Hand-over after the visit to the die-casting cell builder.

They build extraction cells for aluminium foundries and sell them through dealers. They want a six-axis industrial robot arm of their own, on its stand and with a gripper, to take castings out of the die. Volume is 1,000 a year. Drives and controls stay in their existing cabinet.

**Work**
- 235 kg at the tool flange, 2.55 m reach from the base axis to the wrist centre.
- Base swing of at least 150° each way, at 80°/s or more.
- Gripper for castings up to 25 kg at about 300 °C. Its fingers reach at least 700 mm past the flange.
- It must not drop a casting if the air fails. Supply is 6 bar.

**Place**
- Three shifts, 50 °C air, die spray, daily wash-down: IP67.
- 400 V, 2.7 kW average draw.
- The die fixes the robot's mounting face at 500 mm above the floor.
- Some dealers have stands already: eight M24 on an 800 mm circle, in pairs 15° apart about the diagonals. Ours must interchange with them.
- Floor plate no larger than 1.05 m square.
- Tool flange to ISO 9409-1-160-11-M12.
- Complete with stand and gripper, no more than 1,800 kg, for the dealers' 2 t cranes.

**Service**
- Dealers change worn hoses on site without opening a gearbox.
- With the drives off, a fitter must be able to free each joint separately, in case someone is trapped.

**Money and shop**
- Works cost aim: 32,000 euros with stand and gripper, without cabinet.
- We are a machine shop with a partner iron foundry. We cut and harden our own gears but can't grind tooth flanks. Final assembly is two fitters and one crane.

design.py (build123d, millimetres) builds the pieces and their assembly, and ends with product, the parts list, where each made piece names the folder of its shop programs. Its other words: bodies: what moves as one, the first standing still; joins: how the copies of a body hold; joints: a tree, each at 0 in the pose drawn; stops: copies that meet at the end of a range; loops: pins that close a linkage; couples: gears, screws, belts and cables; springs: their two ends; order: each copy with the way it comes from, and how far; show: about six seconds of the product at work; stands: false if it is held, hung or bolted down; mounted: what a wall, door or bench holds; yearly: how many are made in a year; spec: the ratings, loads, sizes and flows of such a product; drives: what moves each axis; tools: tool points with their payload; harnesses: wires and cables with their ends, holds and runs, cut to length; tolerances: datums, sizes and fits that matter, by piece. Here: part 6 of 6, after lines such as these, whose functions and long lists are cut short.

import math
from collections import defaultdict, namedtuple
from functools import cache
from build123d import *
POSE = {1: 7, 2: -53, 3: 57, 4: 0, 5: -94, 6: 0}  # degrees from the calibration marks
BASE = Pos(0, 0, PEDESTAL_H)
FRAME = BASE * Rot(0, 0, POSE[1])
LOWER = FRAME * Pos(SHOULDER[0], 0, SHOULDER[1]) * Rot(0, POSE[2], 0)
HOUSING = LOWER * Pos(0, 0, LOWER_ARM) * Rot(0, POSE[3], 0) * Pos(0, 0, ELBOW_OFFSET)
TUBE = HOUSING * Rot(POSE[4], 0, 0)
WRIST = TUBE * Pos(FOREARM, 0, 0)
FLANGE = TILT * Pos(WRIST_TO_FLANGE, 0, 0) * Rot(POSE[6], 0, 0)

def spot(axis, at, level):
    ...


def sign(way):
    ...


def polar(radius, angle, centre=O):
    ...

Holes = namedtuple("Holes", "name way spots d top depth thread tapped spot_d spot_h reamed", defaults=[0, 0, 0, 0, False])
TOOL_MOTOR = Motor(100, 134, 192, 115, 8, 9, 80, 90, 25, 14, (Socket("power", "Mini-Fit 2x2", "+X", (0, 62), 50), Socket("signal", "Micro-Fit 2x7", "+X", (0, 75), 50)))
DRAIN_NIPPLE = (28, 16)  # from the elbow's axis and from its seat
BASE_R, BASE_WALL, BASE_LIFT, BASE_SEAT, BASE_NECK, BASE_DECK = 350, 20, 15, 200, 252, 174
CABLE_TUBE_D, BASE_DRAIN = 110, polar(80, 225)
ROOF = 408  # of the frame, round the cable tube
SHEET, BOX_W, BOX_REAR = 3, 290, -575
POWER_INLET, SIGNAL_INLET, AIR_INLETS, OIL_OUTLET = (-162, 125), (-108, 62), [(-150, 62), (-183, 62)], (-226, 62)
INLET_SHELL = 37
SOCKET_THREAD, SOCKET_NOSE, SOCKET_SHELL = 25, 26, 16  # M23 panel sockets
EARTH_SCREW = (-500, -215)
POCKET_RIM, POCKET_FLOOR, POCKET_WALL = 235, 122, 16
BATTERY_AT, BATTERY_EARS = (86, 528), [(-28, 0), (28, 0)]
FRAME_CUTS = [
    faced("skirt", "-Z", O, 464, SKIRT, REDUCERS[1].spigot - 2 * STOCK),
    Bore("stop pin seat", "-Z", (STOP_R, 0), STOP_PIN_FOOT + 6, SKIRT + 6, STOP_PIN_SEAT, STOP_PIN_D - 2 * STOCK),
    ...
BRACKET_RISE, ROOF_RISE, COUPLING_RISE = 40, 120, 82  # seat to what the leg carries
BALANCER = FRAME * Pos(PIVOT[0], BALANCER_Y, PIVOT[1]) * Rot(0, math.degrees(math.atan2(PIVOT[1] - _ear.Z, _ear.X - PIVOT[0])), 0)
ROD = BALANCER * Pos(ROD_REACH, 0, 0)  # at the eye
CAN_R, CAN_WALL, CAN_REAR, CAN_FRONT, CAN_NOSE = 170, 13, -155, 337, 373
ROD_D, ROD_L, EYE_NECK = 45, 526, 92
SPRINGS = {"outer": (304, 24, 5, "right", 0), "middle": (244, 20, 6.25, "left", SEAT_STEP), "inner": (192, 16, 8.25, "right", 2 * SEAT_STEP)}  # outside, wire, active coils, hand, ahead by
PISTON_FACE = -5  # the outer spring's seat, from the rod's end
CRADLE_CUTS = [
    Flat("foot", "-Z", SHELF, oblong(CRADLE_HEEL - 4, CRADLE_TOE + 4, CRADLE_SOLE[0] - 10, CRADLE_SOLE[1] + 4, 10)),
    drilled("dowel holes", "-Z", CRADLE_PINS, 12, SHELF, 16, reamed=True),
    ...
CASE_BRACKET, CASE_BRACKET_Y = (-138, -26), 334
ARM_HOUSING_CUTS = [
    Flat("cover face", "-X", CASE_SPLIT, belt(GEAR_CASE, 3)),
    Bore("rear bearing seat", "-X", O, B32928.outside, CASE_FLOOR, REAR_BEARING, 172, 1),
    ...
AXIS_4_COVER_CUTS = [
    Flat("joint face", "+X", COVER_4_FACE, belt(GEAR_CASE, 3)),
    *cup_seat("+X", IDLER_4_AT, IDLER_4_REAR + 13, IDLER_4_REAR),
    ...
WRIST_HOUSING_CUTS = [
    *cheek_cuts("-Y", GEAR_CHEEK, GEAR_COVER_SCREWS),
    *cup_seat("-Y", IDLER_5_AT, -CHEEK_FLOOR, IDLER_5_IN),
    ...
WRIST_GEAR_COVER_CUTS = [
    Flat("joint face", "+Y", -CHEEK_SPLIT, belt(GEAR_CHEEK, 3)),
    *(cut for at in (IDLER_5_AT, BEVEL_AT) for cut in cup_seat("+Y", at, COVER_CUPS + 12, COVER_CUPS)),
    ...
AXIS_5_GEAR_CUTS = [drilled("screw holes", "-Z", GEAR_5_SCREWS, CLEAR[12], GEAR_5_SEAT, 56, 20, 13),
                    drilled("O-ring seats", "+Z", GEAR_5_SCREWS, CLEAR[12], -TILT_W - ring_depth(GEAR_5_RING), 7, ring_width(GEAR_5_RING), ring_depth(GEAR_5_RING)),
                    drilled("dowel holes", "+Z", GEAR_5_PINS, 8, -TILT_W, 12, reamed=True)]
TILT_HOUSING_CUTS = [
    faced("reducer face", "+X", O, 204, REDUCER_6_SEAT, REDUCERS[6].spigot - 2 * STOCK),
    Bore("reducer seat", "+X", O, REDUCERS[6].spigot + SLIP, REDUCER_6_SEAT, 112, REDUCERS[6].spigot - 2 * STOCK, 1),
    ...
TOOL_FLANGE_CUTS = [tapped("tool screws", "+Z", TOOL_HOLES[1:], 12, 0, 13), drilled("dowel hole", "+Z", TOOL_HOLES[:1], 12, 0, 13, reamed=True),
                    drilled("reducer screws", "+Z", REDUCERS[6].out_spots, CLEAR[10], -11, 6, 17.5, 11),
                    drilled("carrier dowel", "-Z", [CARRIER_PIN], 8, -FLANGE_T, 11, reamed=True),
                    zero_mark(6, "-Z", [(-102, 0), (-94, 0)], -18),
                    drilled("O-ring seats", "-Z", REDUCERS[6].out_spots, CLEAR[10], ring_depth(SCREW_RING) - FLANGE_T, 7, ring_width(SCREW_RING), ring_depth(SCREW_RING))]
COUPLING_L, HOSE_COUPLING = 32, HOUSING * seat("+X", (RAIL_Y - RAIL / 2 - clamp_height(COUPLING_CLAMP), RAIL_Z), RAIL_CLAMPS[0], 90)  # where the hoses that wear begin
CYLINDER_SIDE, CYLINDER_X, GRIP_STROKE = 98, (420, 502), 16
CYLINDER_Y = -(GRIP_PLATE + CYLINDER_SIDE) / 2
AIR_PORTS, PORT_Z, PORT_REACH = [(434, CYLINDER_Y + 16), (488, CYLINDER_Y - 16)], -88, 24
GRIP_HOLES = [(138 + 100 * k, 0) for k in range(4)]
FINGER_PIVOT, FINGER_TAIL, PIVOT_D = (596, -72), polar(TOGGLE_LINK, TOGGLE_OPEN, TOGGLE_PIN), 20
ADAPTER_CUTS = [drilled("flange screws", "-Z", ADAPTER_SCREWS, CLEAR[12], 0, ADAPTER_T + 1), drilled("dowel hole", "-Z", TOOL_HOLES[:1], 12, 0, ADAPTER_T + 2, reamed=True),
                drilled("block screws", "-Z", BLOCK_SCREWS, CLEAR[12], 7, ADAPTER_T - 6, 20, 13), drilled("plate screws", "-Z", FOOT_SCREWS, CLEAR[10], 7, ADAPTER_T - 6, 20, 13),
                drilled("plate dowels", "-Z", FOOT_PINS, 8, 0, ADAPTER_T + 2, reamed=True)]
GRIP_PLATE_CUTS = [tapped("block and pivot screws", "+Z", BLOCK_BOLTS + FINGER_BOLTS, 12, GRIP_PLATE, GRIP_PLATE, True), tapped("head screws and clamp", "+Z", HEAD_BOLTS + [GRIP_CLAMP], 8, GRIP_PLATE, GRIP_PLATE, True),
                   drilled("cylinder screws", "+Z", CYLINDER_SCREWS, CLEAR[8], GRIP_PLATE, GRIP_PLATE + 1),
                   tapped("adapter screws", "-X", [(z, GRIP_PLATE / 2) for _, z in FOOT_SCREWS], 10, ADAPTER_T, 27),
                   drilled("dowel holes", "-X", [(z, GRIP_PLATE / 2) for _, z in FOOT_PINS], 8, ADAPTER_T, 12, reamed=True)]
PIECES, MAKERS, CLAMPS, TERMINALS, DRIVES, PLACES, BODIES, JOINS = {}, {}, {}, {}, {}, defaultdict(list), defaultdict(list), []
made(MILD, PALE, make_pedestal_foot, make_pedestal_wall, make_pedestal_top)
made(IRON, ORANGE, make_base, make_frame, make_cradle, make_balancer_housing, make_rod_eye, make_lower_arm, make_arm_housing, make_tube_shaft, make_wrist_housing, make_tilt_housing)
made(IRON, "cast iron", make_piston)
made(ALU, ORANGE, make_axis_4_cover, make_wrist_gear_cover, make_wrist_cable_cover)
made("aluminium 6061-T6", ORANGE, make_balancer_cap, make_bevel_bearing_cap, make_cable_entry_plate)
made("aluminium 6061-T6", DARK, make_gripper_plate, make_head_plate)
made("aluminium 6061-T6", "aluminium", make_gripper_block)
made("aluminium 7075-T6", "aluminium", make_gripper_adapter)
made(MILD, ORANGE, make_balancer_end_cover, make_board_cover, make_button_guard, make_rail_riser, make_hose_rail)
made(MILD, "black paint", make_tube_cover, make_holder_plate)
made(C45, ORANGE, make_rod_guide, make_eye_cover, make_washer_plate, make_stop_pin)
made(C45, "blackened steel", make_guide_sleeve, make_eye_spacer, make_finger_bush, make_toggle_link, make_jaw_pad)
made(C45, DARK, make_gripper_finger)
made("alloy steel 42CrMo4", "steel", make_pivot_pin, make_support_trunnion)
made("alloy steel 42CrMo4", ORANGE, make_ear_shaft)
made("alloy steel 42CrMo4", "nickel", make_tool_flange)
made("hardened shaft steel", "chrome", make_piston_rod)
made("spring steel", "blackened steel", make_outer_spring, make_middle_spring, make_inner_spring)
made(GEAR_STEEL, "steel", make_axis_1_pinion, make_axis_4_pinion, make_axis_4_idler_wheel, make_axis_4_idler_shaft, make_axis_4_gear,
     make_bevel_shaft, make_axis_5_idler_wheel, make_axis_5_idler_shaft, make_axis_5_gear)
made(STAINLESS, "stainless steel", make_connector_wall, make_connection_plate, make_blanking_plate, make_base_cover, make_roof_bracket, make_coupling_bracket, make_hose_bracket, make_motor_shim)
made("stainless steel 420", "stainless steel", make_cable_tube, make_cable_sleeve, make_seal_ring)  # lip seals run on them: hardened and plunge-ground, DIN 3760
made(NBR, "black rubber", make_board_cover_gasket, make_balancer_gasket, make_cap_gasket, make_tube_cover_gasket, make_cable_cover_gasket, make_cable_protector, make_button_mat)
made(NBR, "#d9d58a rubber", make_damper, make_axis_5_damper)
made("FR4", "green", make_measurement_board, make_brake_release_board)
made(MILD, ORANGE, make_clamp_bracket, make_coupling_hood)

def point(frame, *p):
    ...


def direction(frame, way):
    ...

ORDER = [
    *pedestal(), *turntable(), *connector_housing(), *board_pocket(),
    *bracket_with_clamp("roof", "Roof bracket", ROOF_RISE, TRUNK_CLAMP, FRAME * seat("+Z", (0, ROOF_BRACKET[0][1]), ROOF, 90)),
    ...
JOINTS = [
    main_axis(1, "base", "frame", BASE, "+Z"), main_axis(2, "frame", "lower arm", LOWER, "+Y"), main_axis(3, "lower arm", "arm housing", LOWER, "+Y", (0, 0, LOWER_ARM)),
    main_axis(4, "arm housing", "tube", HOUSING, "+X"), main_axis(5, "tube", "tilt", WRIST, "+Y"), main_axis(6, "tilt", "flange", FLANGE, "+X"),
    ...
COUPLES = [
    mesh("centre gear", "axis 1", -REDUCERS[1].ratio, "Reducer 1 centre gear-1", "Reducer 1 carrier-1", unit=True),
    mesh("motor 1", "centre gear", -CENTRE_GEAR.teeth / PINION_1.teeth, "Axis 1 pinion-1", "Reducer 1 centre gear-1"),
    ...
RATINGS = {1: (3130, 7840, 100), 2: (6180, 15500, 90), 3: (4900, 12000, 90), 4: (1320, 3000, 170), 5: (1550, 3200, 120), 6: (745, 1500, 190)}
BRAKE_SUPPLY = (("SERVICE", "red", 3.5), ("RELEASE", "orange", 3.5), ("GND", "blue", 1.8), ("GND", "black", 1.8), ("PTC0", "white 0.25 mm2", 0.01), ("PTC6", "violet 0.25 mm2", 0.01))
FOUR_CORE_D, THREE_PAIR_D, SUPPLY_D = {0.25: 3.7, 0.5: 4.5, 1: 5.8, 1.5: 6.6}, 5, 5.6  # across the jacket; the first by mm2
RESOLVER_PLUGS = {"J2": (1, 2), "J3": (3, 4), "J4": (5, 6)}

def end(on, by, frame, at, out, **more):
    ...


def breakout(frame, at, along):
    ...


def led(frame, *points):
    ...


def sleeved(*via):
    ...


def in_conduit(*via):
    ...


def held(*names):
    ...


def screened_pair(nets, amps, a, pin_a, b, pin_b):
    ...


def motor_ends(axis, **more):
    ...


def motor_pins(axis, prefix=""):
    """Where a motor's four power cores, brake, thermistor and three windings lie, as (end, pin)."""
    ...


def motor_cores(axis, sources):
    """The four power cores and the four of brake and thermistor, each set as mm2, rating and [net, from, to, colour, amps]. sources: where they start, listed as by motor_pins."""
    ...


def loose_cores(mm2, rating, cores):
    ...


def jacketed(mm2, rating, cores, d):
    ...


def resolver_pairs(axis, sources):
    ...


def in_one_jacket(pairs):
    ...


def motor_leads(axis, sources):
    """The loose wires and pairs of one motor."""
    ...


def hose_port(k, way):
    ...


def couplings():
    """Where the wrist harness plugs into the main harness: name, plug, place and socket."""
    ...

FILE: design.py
def main_harness():
    ends = {"power": end("Connection plate-1", "heavy-duty", BASE, (BOX_REAR + SHEET + INLET_SHELL, *POWER_INLET), "+X", drawn="Power inlet-1", after="Power inlet-1", amps=40),
            "signal": end("Connection plate-1", "M23 12", BASE, (BOX_REAR + SHEET + SOCKET_SHELL, *SIGNAL_INLET), "+X", drawn="Signal inlet-1", after="Signal inlet-1"),
            "earth": end(TERMINALS["earth"], "ring M6", BASE, (*EARTH_SCREW, BASE_LIFT + SHEET), "+Y", row=[0, 0, 1]),
            "serial": {"board": "Measurement board-1", "ref": "J1"},
            **{f"resolvers {ref}": {"board": "Measurement board-1", "ref": ref, "keyed": "by the lengths of their branches, and labels"} for ref in RESOLVER_PLUGS},
            **{name: {"board": "Brake release board-1", "ref": ref} for name, ref in (("brake supply", "J1"), ("brakes", "J2"))},
            **motor_ends(1, exit=[0, 0, -1]), **motor_ends(2), **motor_ends(3), **motor_ends(4),
            **{name: end("Coupling bracket-1", plug, place, (0, 0, -SOCKET_SHELL), "-Z", drawn=socket, after=socket, keyed="by the coding of its shell") for name, plug, place, socket in couplings()}}
    wires = [["PE", "power.31", "earth.1", "6 mm2 flex green-yellow"]]
    cables = [jacketed(0.75, "", [[net, ("power", 25 + k), ("brake supply", k + 1), colour, amps] for k, (net, colour, amps) in enumerate(BRAKE_SUPPLY)], SUPPLY_D),
              in_one_jacket([screened_pair(nets, 0.15, "signal", 3 * k + 1, "serial", 3 * k + 1) for k, nets in enumerate((("+24V", "GND"), ("RXP", "RXN"), ("TXP", "TXN")))])]
    for ref, axes in RESOLVER_PLUGS.items():
        for n, axis in enumerate(axes):
            sources = [*(("power", 4 * axis - 3 + k) for k in range(4)), *(("brakes", 2 * axis + k) for k in (-1, 11, 0, 12)), *((f"resolvers {ref}", 9 * n + k) for k in (1, 4, 7))]
            for mm2, rating, cores in motor_cores(axis, sources):
                if mm2 in FOUR_CORE_D:
                    cables.append(jacketed(mm2, rating, cores, FOUR_CORE_D[mm2]))
                else:
                    wires += loose_cores(mm2, rating, cores)
            cables.append(in_one_jacket(resolver_pairs(axis, sources)))
    for k, inlet in enumerate(AIR_INLETS, 1):
        ends[f"air {k}"], ends[f"coupling {k}"] = end(f"Air inlet-{k}", "fitting", BASE, (BOX_REAR + 16, *inlet), "+X"), hose_port(k, "-Z")
        cables.append({"kind": "black PU hose", "d": 6, "from": f"air {k}", "to": f"coupling {k}"})
    holds = {**held("base", "roof", "pocket entry", "window", "mouth", "arm", "head", "elbow"), "inlets": breakout(BASE, (-400, -50, 62), (1, 0.8, -0.1)), "fork": breakout(FRAME, (0, 0, ROOF + ROOF_RISE + 42), "+Z"),
             "pocket": breakout(FRAME, (104, 172, 578), (1, 0.6, 0)), "side": breakout(HOUSING, (345, 130, 100), (0, 1, -0.5)),
             "sockets": breakout(HOUSING, (25, CASE_BRACKET_Y + 50, CASE_BRACKET[1]), "+X"), "hoses": breakout(HOSE_COUPLING, (0, 0, -60), "+Z")}
    shoulder_loop = led(FRAME, (200, -200, 430), (225, -295, 465), (285, -330, 570), (325, -320, 690), (315, -280, 800), (250, -235, 875))
    elbow_loop = led(LOWER, (10, -305, 915), (-37, -320, 989), (-39, -325, 1051), (-1, -328, 1125), (82, -325, 1168), (191, -270, 1157))
    runs = [sleeved("power", 200, "inlets"), ["signal", 178, "inlets"], ["earth", 205, "inlets"], ["air 1", 200, "inlets"], ["air 2", 222, "inlets"],
            sleeved("inlets", 130, "base", 860, *led(BASE, (-170, 20, 42), (-80, 85, 38), (0, 60, 42), (0, 0, 100), (0, 0, 300)), "roof", 42, "fork"),
            sleeved("fork", 125, "motor 1"),
            sleeved("fork", 565, *led(FRAME, (10, 60, 640), (5, 200, 700), (30, 370, 770)), "motor 2"),
            sleeved("fork", 210, *led(FRAME, (20, 5, 615), (65, 30, 610), (82, 75, 580)), "pocket entry", 68, "pocket"),
            ["pocket entry", 185, "resolvers J2"],
            *(["pocket", length, name] for name, length in (("serial", 145), ("resolvers J3", 135), ("resolvers J4", 165), ("brake supply", 135), ("brakes", 150))),
            sleeved("fork", 400, *led(FRAME, (25, -5, 620), (85, -5, 615), (140, 10, 555), (180, -15, 485)), "window"),
            sleeved("window", 765, *shoulder_loop, "mouth", 365, *led(LOWER, (-18, -220, 306)), "arm"),
            sleeved("arm", 315, "head", 805, *elbow_loop, "elbow", 305, *led(HOUSING, (300, 0, 146)), "side"),
            sleeved("side", 400, *led(HOUSING, (335, 195, -80), (265, 195, -185)), "motor 3"),
            sleeved("side", 215, *led(HOUSING, (340, 200, 58), (316, 246, 8)), "power 4"), sleeved("side", 250, *led(HOUSING, (350, 200, 45), (322, 248, -28)), "signal 4"),
            sleeved("side", 495, *led(HOUSING, (290, 275, 75), (140, 370, 0)), "sockets"), *(sleeved("sockets", 112, name) for name, *_ in couplings()),
            in_conduit("elbow", 222, "hoses"), *(["hoses", 45, f"coupling {k}"] for k in (1, 2))]
    return {"name": "Main harness", "after": "@gripper", "ends": ends, "holds": holds, "runs": runs, "wires": wires, "cables": cables}


CHEEK_PLUGS = {"power": (-226, 118, -74), "signal": (-226, 118, -53)}  # under the wrist's cable cover


def cheek_ends(prefix, way, mate):
    return {f"{prefix}{use} 6": end("Bevel bearing cap-1", plug, WRIST, CHEEK_PLUGS[use], way, row=direction(WRIST, "+Z"), mates=f"{mate}{use} 6") for use, plug, *_ in TOOL_MOTOR.sockets}


def wrist_harness():
    """Fitted to the wrist at the bench, and drawn through the forearm by its plugs, one after another, as the wrist goes on."""
    ends = {**{f"plug {name}": end(socket, plug, place, (0, 0, SOCKET_NOSE), "+Z", keyed="by the coding of its shell", after="Cable cover gasket-1") for name, plug, place, socket in couplings()},
            **motor_ends(5, after="@motor 5"), **cheek_ends("", "-X", "Motor 6 lead.plug ")}
    wires, cables = [], []
    for axis in (5, 6):
        singles, pairs = motor_leads(axis, motor_pins(axis, "plug "))
        wires, cables = wires + singles, cables + pairs
    holds = {**held("arm entry", "tube", "cheek entry"), "plugs": breakout(HOUSING, (-280, 358, CASE_BRACKET[1]), (1, 0.7, 0))}
    runs = [*(sleeved(f"plug {name}", 125 if "power" in name else 110, "plugs") for name, *_ in couplings()),
            sleeved("plugs", 455, *led(HOUSING, (-360, 230, -15), (-378, 70, -4), (-345, 6, 0)), "arm entry", 606, "tube"),
            *(["tube", 135, f"{use} 5"] for use in CHEEK_PLUGS),
            sleeved("tube", 575, *led(TUBE, (400, 55, 0), (500, 67, 0)), *led(WRIST, (-470, 68, 0), (-425, 80, 0), (-385, 108, -10)), "cheek entry"),
            *(["cheek entry", 105, f"{use} 6"] for use in CHEEK_PLUGS)]
    return {"name": "Wrist harness", "after": "@wrist", "ends": ends, "holds": holds, "runs": runs, "wires": wires, "cables": cables}


def motor_6_lead():
    """Part of the axis 6 module: plugged to the motor through the open bearing, before the trunnion is threaded over it. In service it is parted under the cable cover."""
    wires, cables = motor_leads(6, motor_pins(6, "plug "))
    # A loose turn round axis 5 winds and unwinds as the wrist tilts.
    turn = [(x, y, z) for k, (r, y) in enumerate(((80, 126), (80, 130), (80, 136), (78, 144), (72, 152), (56, 152), (20, 132))) for x, z in [polar(r, 60 * k - 90)]]
    runs = [*([f"plug {use} 6", 102, "cheek"] for use in CHEEK_PLUGS), sleeved("cheek", 600, *led(WRIST, *turn), "tilt"), *(["tilt", 29.5, f"{use} 6"] for use in CHEEK_PLUGS)]
    return {"name": "Motor 6 lead", "after": "@motor 5", "ends": {**cheek_ends("plug ", "+X", "Wrist harness."), **motor_ends(6, after="@axis 6 module")}, "holds": held("cheek", "tilt"), "runs": runs, "wires": wires, "cables": cables}


def gripper_hoses():
    """PTFE, good for 260 C, in a conduit up to the flange and sleeved from there."""
    ends = {}
    for k, (x, y) in enumerate(AIR_PORTS, 1):
        ends[f"coupling {k}"], ends[f"cylinder {k}"] = hose_port(k, "+Z"), end("Grip cylinder-1", "fitting", FLANGE, (x - PORT_REACH, y, PORT_Z), "-X")
    holds = {**held("rail 2", "wrist", "gripper"), "hoses": breakout(HOSE_COUPLING, (0, 0, 60), "+Z"), "hole": breakout(FLANGE, (GRIP_HOLES[2][0] - 14, -12, 0), (0.4, -1, -0.2))}
    wrist_loop = led(WRIST, (-260, -20, 190), (-200, 130, 150), (-180, 280, 30), (-140, 420, -110), (20, 490, -180), (170, 440, -130), (200, 320, 10), (140, 200, 160))
    bow = led(FLANGE, (160, 130, -50), (270, 210, -40), (400, 220, -50), (470, 120, -60), (450, 45, -65))
    runs = [*([f"coupling {k}", 45, "hoses"] for k in (1, 2)), in_conduit("hoses", 331, "rail 2", 1850, *wrist_loop, "wrist"),
            sleeved("wrist", 750, *bow, "gripper", 115, *led(FLANGE, (335, 28, -22)), "hole"),
            *(sleeved("hole", length, *led(FLANGE, (335, y, -55)), f"cylinder {k}") for k, length, (_, y) in zip((1, 2), (160, 235), AIR_PORTS))]
    return {"name": "Gripper hoses", "after": "@gripper", "ends": ends, "holds": holds, "runs": runs,
            "cables": [{"kind": "black PTFE hose", "d": 6, "from": f"coupling {k}", "to": f"cylinder {k}"} for k in (1, 2)]}


HARNESSES = [main_harness(), wrist_harness(), motor_6_lead(), gripper_hoses(),
             {"name": "Oil drain hose", "after": "@connector housing",  # empties gearbox 1 at the connection plate
              "ends": {"elbow": end("Drain elbow-1", "fitting", BASE, (BASE_DRAIN[0] - DRAIN_NIPPLE[0], BASE_DRAIN[1], BASE_DECK - DRAIN_NIPPLE[1]), "-X", after="Drain elbow-1"),
                       "outlet": end("Oil outlet-1", "fitting", BASE, (BOX_REAR + 16, *OIL_OUTLET), "+X")},
              "runs": [["elbow", 550, *led(BASE, (-250, -100, 125), (-395, -132, 75), (-480, -205, 62)), "outlet"]], "cables": [{"kind": "black NBR oil hose", "d": 12, "from": "elbow", "to": "outlet"}]},
             {"name": "Battery lead", "after": "Brake release board-1",
              "ends": {"battery": end("Battery-1", "lead", FRAME, (BATTERY_AT[0], POCKET_FLOOR + 27, BATTERY_AT[1]), "+Y"), "board": {"board": "Measurement board-1", "ref": "J5"}},
              "runs": [["battery", 80, "board"]], "wires": [["VBAT", "battery.1", "board.1", "AWG26 red", 0.05], ["GND", "battery.2", "board.2", "AWG26 black", 0.05]]}]


def dowel_tolerances(cuts, zone):
    """The axis of each dowel hole lies within a zone of this diameter."""
    return {"features": [{"at": [round(v, 3) for v in spot(cut.way, at, cut.top - sign(cut.way) * cut.d / 2)], "position": zone}
                         for cut in cuts if isinstance(cut, Holes) and "dowel" in cut.name for at in cut.spots]}


TOLERANCES = {name: dowel_tolerances(cuts, zone) for name, cuts, zone in (
    ("Frame", FRAME_CUTS, 0.02), ("Cradle", CRADLE_CUTS, 0.02), ("Arm housing", ARM_HOUSING_CUTS, 0.05), ("Axis 4 cover", AXIS_4_COVER_CUTS, 0.05),
    ("Wrist housing", WRIST_HOUSING_CUTS, 0.05), ("Wrist gear cover", WRIST_GEAR_COVER_CUTS, 0.05), ("Tilt housing", TILT_HOUSING_CUTS, 0.02), ("Axis 5 gear", AXIS_5_GEAR_CUTS, 0.02),
    ("Tool flange", TOOL_FLANGE_CUTS, 0.05), ("Gripper adapter", ADAPTER_CUTS, 0.05), ("Gripper plate", GRIP_PLATE_CUTS, 0.06))}


def copies(name):
    maker, *sizes = MAKERS[name]
    piece = maker(*sizes)
    return [place * piece for place in PLACES[name]]


if __name__ == "__main__":
    assembly = Compound(children=[
        *copies("Pedestal foot"),  # Pedestal foot
        *copies("Pedestal wall"),  # Pedestal wall
        *copies("Pedestal top"),  # Pedestal top
        *copies("Guide sleeve"),  # Guide sleeve
        *copies("Frame"),  # Frame
        *copies("Shaft seal 110x130x12"),  # Shaft seal 110x130x12
        *copies("Reducer 1 case"),  # Reducer 1 case
        *copies("Reducer 1 carrier"),  # Reducer 1 carrier
        *copies("Reducer 1 main bearing"),  # Reducer 1 main bearing
        *copies("Reducer 1 cycloid disc"),  # Reducer 1 cycloid disc
        *copies("Reducer 1 crankshaft"),  # Reducer 1 crankshaft
        *copies("Reducer 1 centre gear"),  # Reducer 1 centre gear
        *copies("O-ring 350x3.53"),  # O-ring 350x3.53
        *copies("Screw M12x40"),  # Screw M12x40
        *copies("Stop pin"),  # Stop pin
        *copies("Screw M10x40"),  # Screw M10x40
        *copies("Base"),  # Base
        *copies("Cable tube"),  # Cable tube
        *copies("O-ring 196.44x3.53"),  # O-ring 196.44x3.53
        *copies("Drain elbow"),  # Drain elbow
        *copies("Screw M16x50"),  # Screw M16x50
        *copies("Washer 25x44x4"),  # Washer 25x44x4
        *copies("Bolt M24x80"),  # Bolt M24x80
        *copies("Connection plate"),  # Connection plate
        *copies("Clinch nut M6"),  # Clinch nut M6
        *copies("Air inlet"),  # Air inlet
        *copies("Panel nut M16"),  # Panel nut M16
        *copies("Oil outlet"),  # Oil outlet
        *copies("Panel nut M20"),  # Panel nut M20
        *copies("Cable clamp 29x13"),  # Cable clamp 29x13
        *copies("Screw M8x12"),  # Screw M8x12
        *copies("Screw M6x10"),  # Screw M6x10
        *copies("Connector wall"),  # Connector wall
        *copies("Button screw M6x12"),  # Button screw M6x12
        *copies("Blanking plate"),  # Blanking plate
        *copies("Screw M6x16"),  # Screw M6x16
        *copies("Battery"),  # Battery
        *copies("Screw M4x10"),  # Screw M4x10
        *copies("Standoff M4x10"),  # Standoff M4x10
        *copies("Measurement board"),  # Measurement board
        *copies("Screw M4x8"),  # Screw M4x8
        *copies("Standoff M4x90"),  # Standoff M4x90
        *copies("Brake release board"),  # Brake release board
        *copies("Roof bracket"),  # Roof bracket
        *copies("Screw M8x16"),  # Screw M8x16
        *copies("Screw M6x12"),  # Screw M6x12
        *copies("Clamp bracket"),  # Clamp bracket
        *copies("Cable clamp 26x63"),  # Cable clamp 26x63
        *copies("Oil plug"),  # Oil plug
        *copies("Main motor housing"),  # Main motor housing
        *copies("Main motor stator"),  # Main motor stator
        *copies("Main motor bearing"),  # Main motor bearing
        *copies("Main motor brake"),  # Main motor brake
        *copies("Main motor resolver"),  # Main motor resolver
        *copies("Main motor rotor"),  # Main motor rotor
        *copies("O-ring 89.5x3"),  # O-ring 89.5x3
        *copies("Axis 1 pinion"),  # Axis 1 pinion
        *copies("Screw M12x35"),  # Screw M12x35
        *copies("Lower arm"),  # Lower arm
        *copies("Cable protector"),  # Cable protector
        *copies("Cable clamp 26x28"),  # Cable clamp 26x28
        *copies("Screw M8x35"),  # Screw M8x35
        *copies("O-ring 228.19x3.53"),  # O-ring 228.19x3.53
        *copies("O-ring 101.19x3.53"),  # O-ring 101.19x3.53
        *copies("Damper"),  # Damper
        *copies("Spacer 6.2x8x10"),  # Spacer 6.2x8x10
        *copies("Washer screw M6x20"),  # Washer screw M6x20
        *copies("Reducer 2 case"),  # Reducer 2 case
        *copies("Reducer 2 carrier"),  # Reducer 2 carrier
        *copies("Reducer 2 main bearing"),  # Reducer 2 main bearing
        *copies("Reducer 2 cycloid disc"),  # Reducer 2 cycloid disc
        *copies("Reducer 2 crankshaft"),  # Reducer 2 crankshaft
        *copies("O-ring 343x3.53"),  # O-ring 343x3.53
        *copies("Washer screw M12x60"),  # Washer screw M12x60
        *copies("Washer screw M16x50"),  # Washer screw M16x50
        *copies("Reducer 2 input gear"),  # Reducer 2 input gear
        *copies("Rod eye"),  # Rod eye
        *copies("O-ring 85x2"),  # O-ring 85x2
        *copies("Shaft seal 55x72x8"),  # Shaft seal 55x72x8
        *copies("Bearing 22209 outer ring"),  # Bearing 22209 outer ring
        *copies("Bearing 22209 inner ring"),  # Bearing 22209 inner ring
        *copies("Eye cover"),  # Eye cover
        *copies("Button screw M5x12"),  # Button screw M5x12
        *copies("Stud M24x65"),  # Stud M24x65
        *copies("Button screw M6x8"),  # Button screw M6x8
        *copies("Piston rod"),  # Piston rod
        *copies("Balancer housing"),  # Balancer housing
        *copies("O-ring 80x2"),  # O-ring 80x2
        *copies("Rod guide"),  # Rod guide
        *copies("Rod bush"),  # Rod bush
        *copies("Shaft seal 45x62x8"),  # Shaft seal 45x62x8
        *copies("Screw M8x30"),  # Screw M8x30
        *copies("Outer spring"),  # Outer spring
        *copies("Middle spring"),  # Middle spring
        *copies("Inner spring"),  # Inner spring
        *copies("Piston"),  # Piston
        *copies("Bolt M24x55"),  # Bolt M24x55
        *copies("Balancer gasket"),  # Balancer gasket
        *copies("Balancer end cover"),  # Balancer end cover
        *copies("Screw M10x30"),  # Screw M10x30
        *copies("Cap gasket"),  # Cap gasket
        *copies("Balancer cap"),  # Balancer cap
        *copies("Eye spacer"),  # Eye spacer
        *copies("Dowel 12x30"),  # Dowel 12x30
        *copies("Cradle"),  # Cradle
        *copies("Screw M16x60"),  # Screw M16x60
        *copies("Pivot pin"),  # Pivot pin
        *copies("Shaft seal 60x80x8"),  # Shaft seal 60x80x8
        *copies("Circlip 85"),  # Circlip 85
        *copies("Washer 17x50x3"),  # Washer 17x50x3
        *copies("Screw M16x70"),  # Screw M16x70
        *copies("Sealing cap 85"),  # Sealing cap 85
        *copies("Ear shaft"),  # Ear shaft
        *copies("Sealing cap 28"),  # Sealing cap 28
        *copies("Arm housing"),  # Arm housing
        *copies("Reducer 3 case"),  # Reducer 3 case
        *copies("Reducer 3 carrier"),  # Reducer 3 carrier
        *copies("Reducer 3 main bearing"),  # Reducer 3 main bearing
        *copies("Reducer 3 cycloid disc"),  # Reducer 3 cycloid disc
        *copies("Reducer 3 crankshaft"),  # Reducer 3 crankshaft
        *copies("O-ring 276x3.53"),  # O-ring 276x3.53
        *copies("Bearing 32932 cup"),  # Bearing 32932 cup
        *copies("Bearing 32932 cone"),  # Bearing 32932 cone
        *copies("Shaft seal 200x230x15"),  # Shaft seal 200x230x15
        *copies("Tube shaft"),  # Tube shaft
        *copies("Seal ring"),  # Seal ring
        *copies("Bearing 32928 cup"),  # Bearing 32928 cup
        *copies("Bearing 32928 cone"),  # Bearing 32928 cone
        *copies("Bearing 32005 cup"),  # Bearing 32005 cup
        *copies("Bearing 32005 cone"),  # Bearing 32005 cone
        *copies("Shim 140"),  # Shim 140
        *copies("Axis 4 gear"),  # Axis 4 gear
        *copies("O-ring 96x2"),  # O-ring 96x2
        *copies("Screw M10x45"),  # Screw M10x45
        *copies("Cable sleeve"),  # Cable sleeve
        *copies("Axis 4 idler shaft"),  # Axis 4 idler shaft
        *copies("Key 8x7x16"),  # Key 8x7x16
        *copies("Axis 4 idler wheel"),  # Axis 4 idler wheel
        *copies("Shim 25"),  # Shim 25
        *copies("Wrist motor housing"),  # Wrist motor housing
        *copies("Wrist motor stator"),  # Wrist motor stator
        *copies("Wrist motor bearing"),  # Wrist motor bearing
        *copies("Wrist motor brake"),  # Wrist motor brake
        *copies("Wrist motor resolver"),  # Wrist motor resolver
        *copies("Wrist motor rotor"),  # Wrist motor rotor
        *copies("Axis 4 pinion"),  # Axis 4 pinion
        *copies("Needle bearing"),  # Needle bearing
        *copies("Dowel 8x20"),  # Dowel 8x20
        *copies("Diamond pin 8x20"),  # Diamond pin 8x20
        *copies("Axis 4 cover"),  # Axis 4 cover
        *copies("Cord ring 1263"),  # Cord ring 1263
        *copies("Screw M6x25"),  # Screw M6x25
        *copies("Shaft seal 90x110x12"),  # Shaft seal 90x110x12
        *copies("O-ring 112x2"),  # O-ring 112x2
        *copies("Cable entry plate"),  # Cable entry plate
        *copies("Button screw M6x16"),  # Button screw M6x16
        *copies("Reducer 3 input gear"),  # Reducer 3 input gear
        *copies("Coupling bracket"),  # Coupling bracket
        *copies("Stud clamp 26x13"),  # Stud clamp 26x13
        *copies("Washer plate"),  # Washer plate
        *copies("Screw M12x50"),  # Screw M12x50
        *copies("Tilt housing"),  # Tilt housing
        *copies("Small oil plug"),  # Small oil plug
        *copies("Reducer 6 case"),  # Reducer 6 case
        *copies("Reducer 6 carrier"),  # Reducer 6 carrier
        *copies("Reducer 6 main bearing"),  # Reducer 6 main bearing
        *copies("Reducer 6 cycloid disc"),  # Reducer 6 cycloid disc
        *copies("Reducer 6 crankshaft"),  # Reducer 6 crankshaft
        *copies("O-ring 164.7x3.53"),  # O-ring 164.7x3.53
        *copies("Hose bracket"),  # Hose bracket
        *copies("Button screw M8x40"),  # Button screw M8x40
        *copies("Cable clamp 19x53"),  # Cable clamp 19x53
        *copies("O-ring 150x2"),  # O-ring 150x2
        *copies("Tool flange"),  # Tool flange
        *copies("O-ring 13.1x1.6"),  # O-ring 13.1x1.6
        *copies("Screw M10x25"),  # Screw M10x25
        *copies("Axis 6 motor housing"),  # Axis 6 motor housing
        *copies("Axis 6 motor stator"),  # Axis 6 motor stator
        *copies("Axis 6 motor bearing"),  # Axis 6 motor bearing
        *copies("Axis 6 motor brake"),  # Axis 6 motor brake
        *copies("Axis 6 motor resolver"),  # Axis 6 motor resolver
        *copies("Axis 6 motor rotor"),  # Axis 6 motor rotor
        *copies("O-ring 74.5x3"),  # O-ring 74.5x3
        *copies("Reducer 6 input gear"),  # Reducer 6 input gear
        *copies("Wrist housing"),  # Wrist housing
        *copies("Axis 5 damper"),  # Axis 5 damper
        *copies("Spacer 6.2x8x20"),  # Spacer 6.2x8x20
        *copies("Button screw M6x30"),  # Button screw M6x30
        *copies("Bearing 32918 cup"),  # Bearing 32918 cup
        *copies("Bearing 32918 cone"),  # Bearing 32918 cone
        *copies("Axis 5 gear"),  # Axis 5 gear
        *copies("O-ring 14.5x1.5"),  # O-ring 14.5x1.5
        *copies("Spring pin 8x20"),  # Spring pin 8x20
        *copies("Screw M12x70"),  # Screw M12x70
        *copies("Shim 90"),  # Shim 90
        *copies("Support trunnion"),  # Support trunnion
        *copies("O-ring 46x3"),  # O-ring 46x3
        *copies("O-ring 9.5x1.5"),  # O-ring 9.5x1.5
        *copies("Screw M8x50"),  # Screw M8x50
        *copies("Cable gland 42x11"),  # Cable gland 42x11
        *copies("Axis 5 idler shaft"),  # Axis 5 idler shaft
        *copies("Axis 5 idler wheel"),  # Axis 5 idler wheel
        *copies("Bevel shaft"),  # Bevel shaft
        *copies("Bevel wheel"),  # Bevel wheel
        *copies("O-ring 130x2"),  # O-ring 130x2
        *copies("Bevel bearing cap"),  # Bevel bearing cap
        *copies("Screw M8x20"),  # Screw M8x20
        *copies("Stud clamp 11x13"),  # Stud clamp 11x13
        *copies("Motor shim"),  # Motor shim
        *copies("Bevel pinion"),  # Bevel pinion
        *copies("Wrist gear cover"),  # Wrist gear cover
        *copies("Cord ring 1116"),  # Cord ring 1116
        *copies("Screw M6x20"),  # Screw M6x20
        *copies("O-ring 180x2"),  # O-ring 180x2
        *copies("Cable clamp 16x53"),  # Cable clamp 16x53
        *copies("Bonded washer"),  # Bonded washer
        *copies("Cable gland 50x16"),  # Cable gland 50x16
        *copies("Hose rail"),  # Hose rail
        *copies("Cable clamp 22x13"),  # Cable clamp 22x13
        *copies("Cable clamp 19x13"),  # Cable clamp 19x13
        *copies("Hose coupling"),  # Hose coupling
        *copies("Rail riser"),  # Rail riser
        *copies("Spacer 11x20x53.8"),  # Spacer 11x20x53.8
        *copies("Screw M10x80"),  # Screw M10x80
        *copies("Grip cylinder"),  # Grip cylinder
        *copies("Grip piston"),  # Grip piston
        *copies("Gripper plate"),  # Gripper plate
        *copies("Stud clamp 12x13"),  # Stud clamp 12x13
        *copies("Gripper block"),  # Gripper block
        *copies("Washer screw M12x65"),  # Washer screw M12x65
        *copies("Gripper adapter"),  # Gripper adapter
        *copies("Screw M10x35"),  # Screw M10x35
        *copies("Head plate"),  # Head plate
        *copies("Finger bush"),  # Finger bush
        *copies("Shim 20"),  # Shim 20
        *copies("Thrust washer"),  # Thrust washer
        *copies("Gripper finger"),  # Gripper finger
        *copies("Bush 20x20"),  # Bush 20x20
        *copies("Jaw pad"),  # Jaw pad
        *copies("Toggle link"),  # Toggle link
        *copies("Bush 12x8"),  # Bush 12x8
        *copies("Dowel 12x36"),  # Dowel 12x36
        *copies("Spacer 8.4x14x38"),  # Spacer 8.4x14x38
        *copies("Screw M12x100"),  # Screw M12x100
        *copies("Screw M8x100"),  # Screw M8x100
        *copies("Diamond pin 12x24"),  # Diamond pin 12x24
        *copies("Screw M12x30"),  # Screw M12x30
        *copies("Signal inlet"),  # Signal inlet
        *copies("Panel nut M25"),  # Panel nut M25
        *copies("Power inlet"),  # Power inlet
        *copies("Cable gland 50x21"),  # Cable gland 50x21
        *copies("Cable clamp 26x13"),  # Cable clamp 26x13
        *copies("Screw M8x25"),  # Screw M8x25
        *copies("Wrist power socket"),  # Wrist power socket
        *copies("Wrist socket"),  # Wrist socket
        *copies("Cable cover gasket"),  # Cable cover gasket
        *copies("Wrist cable cover"),  # Wrist cable cover
        *copies("Coupling hood"),  # Coupling hood
        *copies("Tube cover gasket"),  # Tube cover gasket
        *copies("Tube cover"),  # Tube cover
        *copies("Holder plate"),  # Holder plate
        *copies("Button mat"),  # Button mat
        *copies("Spacer 6.2x8x2"),  # Spacer 6.2x8x2
        *copies("Board cover gasket"),  # Board cover gasket
        *copies("Board cover"),  # Board cover
        *copies("Button guard"),  # Button guard
        *copies("Base cover"),  # Base cover
    ])

product = {
    "name": "Six-axis foundry robot, 235 kg, 2.55 m",
    "yearly": 1000,
    "pieces": PIECES,
    "bodies": dict(BODIES),
    "joins": JOINS,
    "joints": JOINTS,
    "couples": COUPLES,
    "loops": [{"between": ["rod", "lower arm"], "at": point(ROD, 0, 0, 0), "axis": direction(ROD, "+Y")},
              *({"between": [f"links {k}", f"finger {k}"], "at": point(FLANGE, FINGER_TAIL[0], CYLINDER_Y, s * FINGER_TAIL[1]), "axis": direction(FLANGE, "+Y")} for k, s in ((1, 1), (2, -1)))],
    "stops": [{"joint": "grip", "at": end, "between": ["Grip piston-1", "Grip cylinder-1"]} for end in (0, GRIP_STROKE)],
    "springs": [{"copy": f"{which.capitalize()} spring-1", "from": ["rod", point(ROD, PISTON_FACE + ahead - EYE_NECK - ROD_L, 0, 0)], "to": ["balancer", point(BALANCER, CAN_FRONT + ahead, 0, 0)]}
                for which, (*_, ahead) in SPRINGS.items()],
    "drives": [*({"joint": f"axis {axis}", "by": DRIVES[axis]["by"], "rated": rated, "peak": peak, "speed": speed, "brake": True} for axis, (rated, peak, speed) in RATINGS.items()),
               {"joint": "grip", "by": ["Grip cylinder-1", "Grip piston-1"], "rated": 2700, "peak": 3000, "speed": 100}],
    "tools": [{"on": "Tool flange-1", "at": point(FLANGE, 0, 0, 0), "payload_kg": 235}],
    "harnesses": HARNESSES,
    "tolerances": TOLERANCES,
    "order": ORDER,
    "show": [
        {"move": {"axis 2": 85, "axis 3": -62, "axis 5": 67, "axis 6": 90}, "seconds": 1.5},
        {"move": {"grip": GRIP_STROKE}, "seconds": 0.4},
        {"move": {"axis 2": 40, "axis 3": -32, "axis 5": 82}, "seconds": 1},
        {"move": {"axis 1": -80, "axis 2": 70, "axis 3": -55, "axis 4": 180, "axis 5": 40, "axis 6": -90}, "seconds": 1.6},
        {"move": {"grip": 0}, "seconds": 0.4},
        {"move": {f"axis {axis}": 0 for axis in POSE}, "seconds": 1.6}],
    "stands": False,
    "mounted": ["Pedestal foot-1"],
    "spec": {"grams": 1310000 + 270000,
             "volts": 400, "watts": 2700, "ip": 67, "mates": [["Tool flange-1", "PCD 160"]]},
}
